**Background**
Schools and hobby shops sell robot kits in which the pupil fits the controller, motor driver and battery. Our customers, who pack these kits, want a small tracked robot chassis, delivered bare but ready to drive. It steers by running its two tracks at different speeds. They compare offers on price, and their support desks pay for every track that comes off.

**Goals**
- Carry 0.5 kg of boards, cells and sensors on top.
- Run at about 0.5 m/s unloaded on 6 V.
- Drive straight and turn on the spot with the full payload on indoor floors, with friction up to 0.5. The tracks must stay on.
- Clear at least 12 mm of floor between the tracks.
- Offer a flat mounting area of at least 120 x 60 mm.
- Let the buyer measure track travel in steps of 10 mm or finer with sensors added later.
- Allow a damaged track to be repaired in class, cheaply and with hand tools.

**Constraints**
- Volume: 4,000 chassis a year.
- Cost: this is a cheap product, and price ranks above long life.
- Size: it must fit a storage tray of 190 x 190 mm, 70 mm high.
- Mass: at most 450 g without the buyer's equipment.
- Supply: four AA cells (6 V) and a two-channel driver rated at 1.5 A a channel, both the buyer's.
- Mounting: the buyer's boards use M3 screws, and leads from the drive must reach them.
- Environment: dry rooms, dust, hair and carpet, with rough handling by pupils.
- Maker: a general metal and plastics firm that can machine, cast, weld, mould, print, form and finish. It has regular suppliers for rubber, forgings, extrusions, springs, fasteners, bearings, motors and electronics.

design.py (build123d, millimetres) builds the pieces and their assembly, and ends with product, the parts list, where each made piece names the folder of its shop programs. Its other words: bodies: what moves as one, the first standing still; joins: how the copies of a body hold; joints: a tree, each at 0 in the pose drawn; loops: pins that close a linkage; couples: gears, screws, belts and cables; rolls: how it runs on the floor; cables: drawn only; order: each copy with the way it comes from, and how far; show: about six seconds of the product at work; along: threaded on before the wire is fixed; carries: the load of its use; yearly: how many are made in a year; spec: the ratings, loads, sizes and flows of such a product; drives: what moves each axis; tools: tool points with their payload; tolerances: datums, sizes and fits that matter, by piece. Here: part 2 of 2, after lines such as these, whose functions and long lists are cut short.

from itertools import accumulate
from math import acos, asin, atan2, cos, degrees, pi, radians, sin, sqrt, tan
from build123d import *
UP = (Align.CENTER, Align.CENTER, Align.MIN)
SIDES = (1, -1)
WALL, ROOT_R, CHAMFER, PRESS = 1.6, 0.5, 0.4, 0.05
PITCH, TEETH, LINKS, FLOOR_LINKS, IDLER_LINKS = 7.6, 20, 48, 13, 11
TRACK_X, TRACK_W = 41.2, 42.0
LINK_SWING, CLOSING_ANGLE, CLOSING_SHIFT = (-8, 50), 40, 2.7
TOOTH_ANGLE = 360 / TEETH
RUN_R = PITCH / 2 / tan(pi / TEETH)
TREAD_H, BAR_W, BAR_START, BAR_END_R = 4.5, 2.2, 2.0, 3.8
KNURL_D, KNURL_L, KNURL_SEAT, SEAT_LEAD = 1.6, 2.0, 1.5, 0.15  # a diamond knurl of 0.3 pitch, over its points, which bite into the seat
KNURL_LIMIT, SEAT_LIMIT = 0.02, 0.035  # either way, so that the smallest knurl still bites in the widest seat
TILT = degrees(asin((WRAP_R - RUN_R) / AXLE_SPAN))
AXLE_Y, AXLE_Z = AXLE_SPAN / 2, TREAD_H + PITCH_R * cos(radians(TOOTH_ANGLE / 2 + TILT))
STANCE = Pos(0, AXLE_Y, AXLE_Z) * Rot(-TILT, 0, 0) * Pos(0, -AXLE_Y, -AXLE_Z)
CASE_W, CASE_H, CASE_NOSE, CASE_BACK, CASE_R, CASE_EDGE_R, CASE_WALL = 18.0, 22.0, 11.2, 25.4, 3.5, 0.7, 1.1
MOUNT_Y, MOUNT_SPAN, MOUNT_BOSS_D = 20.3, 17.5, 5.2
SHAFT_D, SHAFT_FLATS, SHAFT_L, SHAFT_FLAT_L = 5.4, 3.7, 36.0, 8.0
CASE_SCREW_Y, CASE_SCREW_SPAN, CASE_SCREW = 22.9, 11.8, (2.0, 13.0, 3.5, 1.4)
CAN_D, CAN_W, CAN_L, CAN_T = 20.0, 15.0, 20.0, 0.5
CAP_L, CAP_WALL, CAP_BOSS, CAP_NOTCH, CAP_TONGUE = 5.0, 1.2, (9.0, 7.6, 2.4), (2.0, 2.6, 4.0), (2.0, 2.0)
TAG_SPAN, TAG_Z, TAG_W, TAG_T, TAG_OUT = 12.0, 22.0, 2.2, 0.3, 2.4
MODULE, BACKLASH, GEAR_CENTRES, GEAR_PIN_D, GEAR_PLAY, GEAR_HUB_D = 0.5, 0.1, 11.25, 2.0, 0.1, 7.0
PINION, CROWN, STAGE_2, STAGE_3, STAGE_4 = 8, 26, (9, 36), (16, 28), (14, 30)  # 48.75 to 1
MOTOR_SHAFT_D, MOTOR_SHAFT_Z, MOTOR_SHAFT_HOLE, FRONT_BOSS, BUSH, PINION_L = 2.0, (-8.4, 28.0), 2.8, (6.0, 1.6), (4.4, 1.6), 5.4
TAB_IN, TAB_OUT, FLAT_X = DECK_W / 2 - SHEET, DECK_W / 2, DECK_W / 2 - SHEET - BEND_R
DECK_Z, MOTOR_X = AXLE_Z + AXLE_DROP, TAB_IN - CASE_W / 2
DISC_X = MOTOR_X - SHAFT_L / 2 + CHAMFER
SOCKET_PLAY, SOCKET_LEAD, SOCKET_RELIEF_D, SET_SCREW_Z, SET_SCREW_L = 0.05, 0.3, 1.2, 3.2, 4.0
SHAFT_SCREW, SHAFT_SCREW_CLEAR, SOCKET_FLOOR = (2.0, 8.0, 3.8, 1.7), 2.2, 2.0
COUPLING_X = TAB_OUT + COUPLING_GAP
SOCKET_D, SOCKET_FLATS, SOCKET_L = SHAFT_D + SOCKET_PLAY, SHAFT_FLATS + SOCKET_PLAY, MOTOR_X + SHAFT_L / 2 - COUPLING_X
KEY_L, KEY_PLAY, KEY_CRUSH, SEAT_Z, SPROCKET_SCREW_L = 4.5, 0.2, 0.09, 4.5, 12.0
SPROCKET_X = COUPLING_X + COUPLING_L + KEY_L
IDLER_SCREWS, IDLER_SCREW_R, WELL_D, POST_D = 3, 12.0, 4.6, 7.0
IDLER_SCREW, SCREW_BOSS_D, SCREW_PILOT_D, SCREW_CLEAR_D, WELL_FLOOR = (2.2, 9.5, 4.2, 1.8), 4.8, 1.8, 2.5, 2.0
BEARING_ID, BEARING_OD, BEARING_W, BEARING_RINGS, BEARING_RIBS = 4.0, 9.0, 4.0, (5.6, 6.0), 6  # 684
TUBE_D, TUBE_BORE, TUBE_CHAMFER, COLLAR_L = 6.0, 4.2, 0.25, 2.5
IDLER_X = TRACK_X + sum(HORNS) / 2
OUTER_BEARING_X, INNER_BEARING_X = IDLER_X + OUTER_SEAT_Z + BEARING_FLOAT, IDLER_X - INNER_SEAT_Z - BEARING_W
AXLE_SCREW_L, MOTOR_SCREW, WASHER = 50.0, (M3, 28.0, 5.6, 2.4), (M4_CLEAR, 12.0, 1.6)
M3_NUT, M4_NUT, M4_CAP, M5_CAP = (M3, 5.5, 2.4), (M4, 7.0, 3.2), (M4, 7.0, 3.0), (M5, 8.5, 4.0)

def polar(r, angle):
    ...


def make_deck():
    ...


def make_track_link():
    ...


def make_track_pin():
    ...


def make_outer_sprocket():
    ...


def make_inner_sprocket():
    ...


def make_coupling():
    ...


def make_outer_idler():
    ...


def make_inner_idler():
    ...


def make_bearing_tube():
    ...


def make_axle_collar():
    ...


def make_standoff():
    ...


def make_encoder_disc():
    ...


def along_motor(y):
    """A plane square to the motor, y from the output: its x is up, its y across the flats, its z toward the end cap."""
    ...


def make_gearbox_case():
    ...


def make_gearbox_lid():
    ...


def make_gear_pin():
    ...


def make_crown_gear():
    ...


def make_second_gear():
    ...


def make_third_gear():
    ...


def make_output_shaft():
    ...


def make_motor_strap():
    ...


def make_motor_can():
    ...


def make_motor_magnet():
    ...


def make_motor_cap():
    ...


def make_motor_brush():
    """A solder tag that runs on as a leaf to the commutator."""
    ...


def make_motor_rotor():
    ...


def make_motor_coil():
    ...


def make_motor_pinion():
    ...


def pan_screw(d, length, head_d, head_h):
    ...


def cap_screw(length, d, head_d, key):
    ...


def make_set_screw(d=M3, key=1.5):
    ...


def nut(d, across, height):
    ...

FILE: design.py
def ring(bore, outside, width):
    with BuildPart() as body:
        Cylinder(outside / 2, width, align=UP)
        Cylinder(bore / 2, width, align=UP, mode=Mode.SUBTRACT)
    return body.part


# The run of a track

def stood(x, y, z=AXLE_Z):
    """Where a point of the level chassis lies as it stands on the floor."""
    return (STANCE * Pos(x, y, z)).position


def pins(start, slopes):
    """The pins of a row of links."""
    return list(accumulate((Vector(0, *polar(PITCH, slope)) for slope in slopes), initial=start))


FIRST_PIN = stood(0, AXLE_Y - PITCH / 2, AXLE_Z - RUN_R)
FLOOR_PIN = FIRST_PIN - Vector(0, FLOOR_LINKS * PITCH, 0)
IDLER_ARM = FLOOR_PIN - stood(0, -AXLE_Y)
IDLER_ANGLE = 2 * degrees(asin(PITCH / 2 / IDLER_ARM.length))


def link_slopes():
    """The slope of each link in degrees, from the one under the sprocket: round the sprocket, along the sagging top run, round the idler and back along the floor."""
    sprocket = [k * TOOTH_ANGLE - TILT for k in range(TEETH // 2 + 1)]
    idler = [360 + degrees(atan2(IDLER_ARM.Y, -IDLER_ARM.Z)) - (k + 0.5) * IDLER_ANGLE for k in reversed(range(IDLER_LINKS))]
    # The top run hangs as a shallow arc across the gap that is left
    gap, count = FLOOR_PIN - pins(FIRST_PIN, sprocket + idler)[-1], LINKS - len(sprocket) - IDLER_LINKS - FLOOR_LINKS
    bend = degrees(sqrt(24 * (1 - gap.length / (count * PITCH)) / (count ** 2 - 1)))
    top = [degrees(atan2(gap.Z, gap.Y)) % 360 + bend * ((count - 1) / 2 - k) for k in range(count)]
    return sprocket + top + idler + [360] * FLOOR_LINKS


SLOPES = link_slopes()
PINS = pins(FIRST_PIN, SLOPES)


def link_places(s):
    """The fins point to the deck on both sides, so the left track's links face the other way."""
    return [Pos(s * TRACK_X, 0, 0) * Pos(PINS[k + (s < 0)]) * Rot(slope, 0, 0) * Rot(0, 0, 90 - s * 90) for k, slope in enumerate(SLOPES)]


def axle(s, y, x, z=AXLE_Z):
    """On an axle, x from the middle, with z pointing outward."""
    return STANCE * Pos(s * x, y, z) * Rot(0, s * 90, 0)


def gearbox(s):
    return STANCE * Pos(s * MOTOR_X, AXLE_Y, AXLE_Z) * Rot(0, 90 - s * 90, 0)


def motor(s):
    """The solder tags face the open middle of the chassis."""
    return gearbox(s) * Location(along_motor(CASE_BACK)) * Rot(0, 0, 180)


if __name__ == "__main__":
    FLIP, ON_PIN = Rot(180, 0, 0), Pos(0, -GEAR_CENTRES, 0)
    links = [place for s in SIDES for place in link_places(s)]
    bearings = [axle(s, -AXLE_Y, x) for s in SIDES for x in (OUTER_BEARING_X, INNER_BEARING_X)]
    mounts = [(s, AXLE_Z + way * MOUNT_SPAN / 2) for s in SIDES for way in SIDES]
    link, pin = make_track_link(), make_track_pin()
    outer_sprocket, inner_sprocket, coupling, disc = make_outer_sprocket(), make_inner_sprocket(), make_coupling(), make_encoder_disc()
    outer_idler, inner_idler, tube, collar, standoff = make_outer_idler(), make_inner_idler(), make_bearing_tube(), make_axle_collar(), make_standoff()
    case, lid, gear_pin, strap, case_screw = make_gearbox_case(), make_gearbox_lid(), make_gear_pin(), make_motor_strap(), pan_screw(*CASE_SCREW)
    crown, second, third, shaft = make_crown_gear(), make_second_gear(), make_third_gear(), make_output_shaft()
    can, magnet, cap, brush, bush = make_motor_can(), make_motor_magnet(), make_motor_cap(), make_motor_brush(), ring(MOTOR_SHAFT_D + PRESS, *BUSH)
    rotor, coil, pinion = make_motor_rotor(), make_motor_coil(), make_motor_pinion()
    inner_ring, outer_ring = ring(BEARING_ID, BEARING_RINGS[0], BEARING_W), ring(BEARING_RINGS[1], BEARING_OD, BEARING_W)  # without balls and shields
    motor_screw, motor_nut, set_screw, idler_screw = pan_screw(*MOTOR_SCREW), nut(*M3_NUT), make_set_screw(), pan_screw(*IDLER_SCREW)
    shaft_screw, sprocket_screw = pan_screw(*SHAFT_SCREW), cap_screw(SPROCKET_SCREW_L, *M5_CAP)
    axle_screw, axle_nut, washer = cap_screw(AXLE_SCREW_L, *M4_CAP), nut(*M4_NUT), ring(*WASHER)

    assembly = Compound(children=[
        STANCE * Pos(0, 0, DECK_Z) * make_deck(),  # Deck-1
        *[place * link for place in links],  # Track link
        *[place * Pos(BAR_START, 0, 0) * Rot(0, 90, 0) * pin for place in links],  # Track pin
        *[axle(s, AXLE_Y, SPROCKET_X) * outer_sprocket for s in SIDES],  # Outer sprocket
        *[axle(s, AXLE_Y, SPROCKET_X) * inner_sprocket for s in SIDES],  # Inner sprocket
        *[axle(s, AXLE_Y, COUPLING_X) * coupling for s in SIDES],  # Coupling
        *[axle(s, AXLE_Y, COUPLING_X + SET_SCREW_Z) * Rot(-90, 0, 0) * Pos(0, 0, SHAFT_FLATS / 2 + SET_SCREW_L) * set_screw for s in SIDES],  # Set screw
        *[axle(s, AXLE_Y, COUPLING_X + SOCKET_L + SOCKET_FLOOR) * shaft_screw for s in SIDES],  # Shaft screw
        *[axle(s, AXLE_Y, SPROCKET_X + SEAT_Z) * sprocket_screw for s in SIDES],  # Sprocket screw
        *[axle(s, AXLE_Y, DISC_X) * disc for s in SIDES],  # Encoder disc
        *[axle(s, -AXLE_Y, IDLER_X) * outer_idler for s in SIDES],  # Outer idler
        *[axle(s, -AXLE_Y, IDLER_X) * FLIP * inner_idler for s in SIDES],  # Inner idler
        *[axle(s, -AXLE_Y, IDLER_X - WELL_FLOOR) * FLIP * place * idler_screw for s in SIDES for place in PolarLocations(IDLER_SCREW_R, IDLER_SCREWS)],  # Idler screw
        *[place * inner_ring for place in bearings],  # Bearing inner ring
        *[place * outer_ring for place in bearings],  # Bearing outer ring
        *[axle(s, -AXLE_Y, INNER_BEARING_X + BEARING_W) * tube for s in SIDES],  # Bearing tube
        *[axle(s, -AXLE_Y, OUTER_BEARING_X + BEARING_W) * collar for s in SIDES],  # Axle collar
        *[axle(s, -AXLE_Y, TAB_OUT) * standoff for s in SIDES],  # Standoff
        *[axle(s, -AXLE_Y, OUTER_BEARING_X + BEARING_W + COLLAR_L) * axle_screw for s in SIDES],  # Axle screw
        *[axle(s, -AXLE_Y, TAB_IN) * FLIP * washer for s in SIDES],  # Axle washer
        *[axle(s, -AXLE_Y, TAB_IN - WASHER[2]) * FLIP * axle_nut for s in SIDES],  # Axle nut
        *[axle(s, AXLE_Y - MOUNT_Y, TAB_OUT, z) * motor_screw for s, z in mounts],  # Motor screw
        *[axle(s, AXLE_Y - MOUNT_Y, TAB_IN - CASE_W, z) * FLIP * motor_nut for s, z in mounts],  # Motor nut
        *[gearbox(s) * case for s in SIDES],  # Gearbox case
        *[gearbox(s) * lid for s in SIDES],  # Gearbox lid
        *[gearbox(s) * Pos(CASE_W / 2 - CASE_SCREW[3] - GEAR_PLAY, -CASE_SCREW_Y, z * CASE_SCREW_SPAN / 2) * Rot(0, 90, 0) * case_screw for s in SIDES for z in SIDES],  # Gearbox screw
        *[gearbox(s) * ON_PIN * gear_pin for s in SIDES],  # Gear pin
        *[gearbox(s) * ON_PIN * crown for s in SIDES],  # Crown gear
        *[gearbox(s) * second for s in SIDES],  # Second gear
        *[gearbox(s) * ON_PIN * third for s in SIDES],  # Third gear
        *[gearbox(s) * shaft for s in SIDES],  # Output shaft
        *[gearbox(s) * strap for s in SIDES],  # Motor strap
        *[motor(s) * can for s in SIDES],  # Motor can
        *[motor(s) * Rot(0, 0, a) * magnet for s in SIDES for a in (0, 180)],  # Motor magnet
        *[motor(s) * cap for s in SIDES],  # Motor cap
        *[motor(s) * Pos(0, 0, TAG_Z) * Rot(0, a, 0) * brush for s in SIDES for a in (0, 180)],  # Motor brush
        *[motor(s) * Pos(0, 0, z) * bush for s in SIDES for z in (CAN_T - BUSH[1], CAN_L + CAP_L - CAP_WALL)],  # Motor bush
        *[motor(s) * rotor for s in SIDES],  # Motor rotor
        *[motor(s) * Rot(0, 0, a) * coil for s in SIDES for a in (0, 120, 240)],  # Motor coil
        *[motor(s) * pinion for s in SIDES],  # Motor pinion
    ])


NAMED_SIDES = ((1, 1, "right"), (2, -1, "left"))
GEARMOTOR = "TT gearmotor, gearbox 48:1, motor 130, 3-6 V 1.2 A stall"
# Its parts: copies, material, finish, grams
GEARMOTOR_PARTS = {
    "Gearbox case": (1, "ABS", "#f0e61e plastic", 3.0),
    "Gearbox lid": (1, "ABS", "#f0e61e plastic", 2.9),
    "Gearbox screw": (2, "cold-heading steel C10C", "zinc steel", 0.4),
    "Gear pin": (1, "steel C45", "steel", 0.4),
    "Crown gear": (1, "acetal (POM)", "white plastic", 0.4),
    "Second gear": (1, "acetal (POM)", "white plastic", 0.9),
    "Third gear": (1, "acetal (POM)", "white plastic", 0.6),
    "Output shaft": (1, "acetal (POM)", "white plastic", 1.6),
    "Motor strap": (1, "PVC", "clear", 0.6),
    "Motor can": (1, "steel DC01", "zinc steel", 5.6),
    "Motor magnet": (2, "ferrite", "dark grey paint", 2.2),
    "Motor cap": (1, "PA6", "black plastic", 0.8),
    "Motor brush": (2, "phosphor bronze", "copper", 0.1),
    "Motor bush": (2, "phosphor bronze", "bronze", 0.15),
    "Motor rotor": (1, "electrical steel M400-50A", "steel", 4.8),
    "Motor coil": (3, "copper", "copper", 0.5),
    "Motor pinion": (1, "acetal (POM)", "white plastic", 0.1),
}


def copies(name, n, each=1):
    """The copies of a piece on side n."""
    return [f"{name}-{(n - 1) * each + k + 1}" for k in range(each)]


def listed(vector):
    return [round(v, 3) for v in vector]


def hinge(name, at, axis=(1, 0, 0)):
    return {"name": name, "type": "hinge", "on": "frame", "moves": name, "at": listed(at), "axis": listed(axis)}


def kink(k):
    """How far the hinge between link k and the one before it is bent."""
    return (SLOPES[k % LINKS] - SLOPES[(k - 1) % LINKS] + 180) % 360 - 180


def drive(stations, seconds):
    steps = []
    for before, now in zip(stations, stations[1:]):
        move = {"roll": round(now * PITCH, 3)}
        for n, s, side in NAMED_SIDES:
            move[f"{side} sprocket"] = now * TOOTH_ANGLE
            move.update({f"{side} link {k + 1}": round(kink(k + now) - kink(k), 3) for k in range(1, LINKS) if round(kink(k + now) - kink(k + before), 3)})
        steps.append({"move": move, "seconds": seconds, "steady": True})
    return steps


bodies, joints, loops, couples, joins, order = {"frame": ["Deck-1"]}, [], [], [], [], [{"put": ["Deck-1"]}]
for n, s, side in NAMED_SIDES:
    outer_rings = copies("Bearing outer ring", n, 2)
    bodies[f"{side} sprocket"] = [f"{name}-{n}" for name in ("Output shaft", "Coupling", "Shaft screw", "Set screw", "Inner sprocket", "Outer sprocket", "Sprocket screw", "Encoder disc")]
    bodies[f"{side} idler"] = [f"Outer idler-{n}", f"Inner idler-{n}", *outer_rings, *copies("Idler screw", n, IDLER_SCREWS)]
    bodies[f"{side} third gear"] = [f"Third gear-{n}"]
    bodies[f"{side} second gear"] = [f"Second gear-{n}"]
    bodies[f"{side} crown gear"] = [f"Crown gear-{n}"]
    bodies[f"{side} rotor"] = [f"Motor rotor-{n}", f"Motor pinion-{n}", *copies("Motor coil", n, 3)]
    # The idler's axle is set 2 either way in its slot and held by its nut; the hinges' play takes 1 of that. It is drawn clamped in the middle
    joints += [hinge(f"{side} sprocket", stood(s * MOTOR_X, AXLE_Y)), hinge(f"{side} idler", stood(s * IDLER_X, -AXLE_Y)),
               hinge(f"{side} third gear", stood(s * MOTOR_X, AXLE_Y - GEAR_CENTRES)), hinge(f"{side} second gear", stood(s * MOTOR_X, AXLE_Y)),
               hinge(f"{side} crown gear", stood(s * MOTOR_X, AXLE_Y - GEAR_CENTRES)), hinge(f"{side} rotor", stood(s * MOTOR_X, AXLE_Y - CASE_BACK), (0, *polar(s, -TILT)))]
    couples += [
        {"follows": f"{side} third gear", "drive": f"{side} sprocket", "ratio": -STAGE_4[1] / STAGE_4[0], "between": [f"Third gear-{n}", f"Output shaft-{n}"], "unit": True},
        {"follows": f"{side} second gear", "drive": f"{side} third gear", "ratio": -STAGE_3[1] / STAGE_3[0], "between": [f"Second gear-{n}", f"Third gear-{n}"], "unit": True},
        {"follows": f"{side} crown gear", "drive": f"{side} second gear", "ratio": -STAGE_2[1] / STAGE_2[0], "between": [f"Crown gear-{n}", f"Second gear-{n}"], "unit": True},
        {"follows": f"{side} rotor", "drive": f"{side} crown gear", "ratio": CROWN / PINION, "between": [f"Motor pinion-{n}", f"Crown gear-{n}"], "unit": True},
    ]
    joins += [[f"Encoder disc-{n}", f"Output shaft-{n}", "press"], [outer_rings[0], f"Outer idler-{n}", "press"], [outer_rings[1], f"Inner idler-{n}", "press"]]

    # A track is a closed chain of hinges that runs round without end, driven by the sprocket's teeth; the idler rolls on its bottom run.
    chain = [f"{side} link {k + 1}" for k in range(LINKS)]
    for name, link_name, pin_name in zip(chain, copies("Track link", n, LINKS), copies("Track pin", n, LINKS)):
        bodies[name] = [link_name, pin_name]
        joins.append([pin_name, link_name, "press"])
    joints.append({**hinge(chain[0], stood(s * IDLER_X, AXLE_Y)), "range": [0, 180], "limp": True})
    couples.append({"follows": chain[0], "drive": f"{side} sprocket", "ratio": 1, "between": [bodies[chain[0]][0], f"Outer sprocket-{n}"]})
    joints += [{**hinge(chain[k], (s * IDLER_X, PINS[k].Y, PINS[k].Z)), "on": chain[k - 1], "range": [round(end - kink(k), 1) for end in LINK_SWING], "limp": True} for k in range(1, LINKS)]
    loops.append({"between": [chain[-1], chain[0]], "at": [s * IDLER_X, PINS[0].Y, PINS[0].Z], "axis": [1, 0, 0]})

    order += [
        {"put": [copy for name, part in GEARMOTOR_PARTS.items() for copy in copies(name, n, part[0])], "path": [[-s * 12, 0, 0], [0, 0, -40]]},
        {"put": copies("Motor screw", n, 2), "from": [s, 0, 0], "travel": 35},
        {"put": copies("Motor nut", n, 2), "path": [[-s * 9, 0, 0], [0, -60, 0]]},
    ]


def pinned_track(n, s):
    """Each link is laid over the knuckles of the one before, and its pin is pressed in from the inner edge up to its head; the last link swings in from inside the loop."""
    chain = list(zip(copies("Track link", n, LINKS), copies("Track pin", n, LINKS), map(Plane, link_places(s))))
    chain = (chain[-FLOOR_LINKS // 2:] + chain[:-FLOOR_LINKS // 2])[::s]
    (first_link, first_pin, _), (last_link, last_pin, last_plane) = chain[0], chain[-1]
    pressed, steps = {"from": [-s, 0, 0], "travel": 45}, [{"put": [first_link], "from": [0, 0, -1], "travel": 15}]
    for link_name, pin_name, plane in chain[1:-1]:
        steps += [{"put": [link_name], "from": listed(-plane.z_dir), "travel": 15}, {"put": [pin_name], **pressed}]
    shift_y, shift_z = polar(CLOSING_SHIFT, CLOSING_ANGLE)
    return [*steps, {"put": [last_link], "turn": {"at": list(last_plane.origin), "axis": [s, 0, 0], "angle": CLOSING_ANGLE}, "path": [[0, s * shift_y, shift_z], [0, 0, 14], [s * 50, 0, 0]]},
            {"put": [last_pin, first_pin], **pressed}]


# A track is pinned round its two wheels in a jig, whose nest lines up the eyes and backs the outer edge.
# The set then slides onto the coupling and into the front tab's slot, where the idler is pushed out and clamped.
for n, s, side in NAMED_SIDES:
    out, inward = [s, 0, 0], [-s, 0, 0]
    outer_bearing, inner_bearing = zip(copies("Bearing inner ring", n, 2), copies("Bearing outer ring", n, 2))
    order += [
        {"put": [f"Encoder disc-{n}"], "path": [[-s * 6, 0, 0], [0, 0, -40]]},
        {"put": [f"Coupling-{n}"], "from": out, "travel": 15},
        {"put": [f"Shaft screw-{n}"], "from": out, "travel": 35},
        {"put": [f"Set screw-{n}"], "from": listed((0, *polar(1, -TILT))), "travel": 8},
        {"group": f"{side} running gear", "steps": [
            {"put": [f"Inner idler-{n}"]},
            {"put": list(inner_bearing), "from": inward, "travel": 10},
            {"put": [f"Outer idler-{n}"], "from": out, "travel": 10},
            {"put": copies("Idler screw", n, IDLER_SCREWS), "from": inward, "travel": 25},
            {"put": [f"Bearing tube-{n}"], "from": out, "travel": 30},
            {"put": list(outer_bearing), "from": out, "travel": 20},
            {"put": [f"Axle collar-{n}"], "from": out, "travel": 15},
            {"put": [f"Axle screw-{n}"], "from": out, "travel": 60},
            {"put": [f"Standoff-{n}"], "from": inward, "travel": 35},
            *[{"put": [f"{name}-{n}"], "from": out, "travel": 35} for name in ("Inner sprocket", "Outer sprocket")],
            *pinned_track(n, s)]},
        {"put": [f"@{side} running gear"], "from": out, "travel": 45},
        {"put": [f"Sprocket screw-{n}"], "from": out, "travel": 25},
        *[{"put": [f"{name}-{n}"], "from": inward, "travel": 15} for name in ("Axle washer", "Axle nut")],
    ]

product = {
    "name": "Small tracked robot chassis",
    "yearly": 4000,
    "pieces": {
        "Deck": {"folder": "deck", "material": "aluminium 5052-H32", "finish": "#6f9cec anodised aluminium"},
        "Track link": {"folder": "track_link", "material": "acetal (POM)", "finish": "#1c1c20 plastic"},
        "Track pin": {"folder": "track_pin", "material": "stainless steel 304", "finish": "stainless steel"},
        "Outer sprocket": {"folder": "outer_sprocket", "material": "ABS", "finish": "#777a8a plastic"},
        "Inner sprocket": {"folder": "inner_sprocket", "material": "ABS", "finish": "#3c3e48 plastic"},
        "Coupling": {"folder": "coupling", "material": "aluminium 6061-T6", "finish": "aluminium"},
        "Encoder disc": {"folder": "encoder_disc", "material": "ABS", "finish": "black plastic"},
        "Outer idler": {"folder": "outer_idler", "material": "ABS", "finish": "#9a9ca0 plastic"},
        "Inner idler": {"folder": "inner_idler", "material": "ABS", "finish": "black plastic"},
        "Bearing tube": {"folder": "bearing_tube", "material": "aluminium 6061-T6", "finish": "aluminium"},
        "Axle collar": {"folder": "axle_collar", "material": "aluminium 6061-T6", "finish": "aluminium"},
        "Standoff": {"folder": "standoff", "material": "aluminium 6061-T6", "finish": "#18181b anodised aluminium"},
        "Bearing inner ring": {"bought": "BEARING 684"},
        "Bearing outer ring": {"bought": "BEARING 684"},
        "Idler screw": {"bought": "TAPPING 2.2x9.5", "finish": "blackened steel"},
        "Set screw": {"bought": "ISO4026 M3x4", "finish": "blackened steel"},
        "Shaft screw": {"bought": "TAPPING 2x8", "finish": "zinc steel"},
        "Sprocket screw": {"bought": "ISO4762 M5x12", "finish": "blackened steel"},
        "Axle screw": {"bought": "ISO4762 M4x50", "finish": "blackened steel"},
        "Axle washer": {"bought": "heavy washer DIN 7349 M4", "material": "mild steel S235", "finish": "zinc steel", "grams": 1.2},
        "Axle nut": {"bought": "ISO4032 M4", "finish": "zinc steel"},
        "Motor screw": {"bought": "ISO7045 M3x28", "finish": "zinc steel"},  # this length is sold as DIN 7985
        "Motor nut": {"bought": "ISO4032 M3", "finish": "zinc steel"},
        **{name: {"bought": GEARMOTOR, "material": material, "finish": finish, "grams": grams} for name, (_, material, finish, grams) in GEARMOTOR_PARTS.items()},
    },
    "bodies": bodies,
    "joins": joins,
    "joints": joints,
    "loops": loops,
    "couples": couples,
    # 2.5 mN m at stall through 48.75 to 1 at 65% gives 0.08 N m, or 3.3 N a track; 200 rpm moves a track at 0.5 m/s
    # With its payload, rolling at 0.1 of its weight and speeding up at 1 m/s2, a side asks 0.021 N m.
    "drives": [{"joint": f"{side} sprocket", "by": [f"Gearbox case-{n}", f"Output shaft-{n}"], "rated": 0.03, "peak": 0.08, "speed": 1200} for n, s, side in NAMED_SIDES],
    # The chassis is sold bare: no board, cell, switch, light barrier or lead is fitted, and its electrics end at each motor's two solder tags.
    # Motor rail: 6 V from the buyer's four AA cells and switch; a loaded spin needs 4.5 V at the tags.
    # Each motor draws 0.2 A free, 0.9 A in a loaded spin and 1.2 A stalled from one channel of a 1.5 A H-bridge.
    # The buyer's leads rise through the deck's round hole; the inner slots are left free for light barriers at the discs.
    "cables": [],
    "order": order,
    # The idlers' rims roll on the links that lie on the floor; a turn of the sprockets lays 20 pitches, 152
    "rolls": {"along": [0, -1, 0], "wheels": [[f"{side} idler", f"Outer idler-{n}"] for n, s, side in NAMED_SIDES]},
    "show": drive(range(TEETH // 2 + 1), 0.3) + drive(range(TEETH // 2, -1, -1), 0.3),
    "tools": [{"on": "Deck-1", "at": listed(stood(0, 0, DECK_Z)), "payload_kg": 0.5}],
    "carries": [{"on": ["Deck-1"], "newtons": 5}],
    "tolerances": {"Track link": {"features": [{"at": [BAR_START + KNURL_L / 2, 0, KNURL_SEAT / 2], "size": [-SEAT_LIMIT, SEAT_LIMIT]}]},
                   "Track pin": {"features": [{"at": [KNURL_D / 2, 0, KNURL_L / 2], "size": [-KNURL_LIMIT, KNURL_LIMIT]}]}},
    "spec": {"grams": 370, "volts": 6, "size": [166, 163, 60]},
}
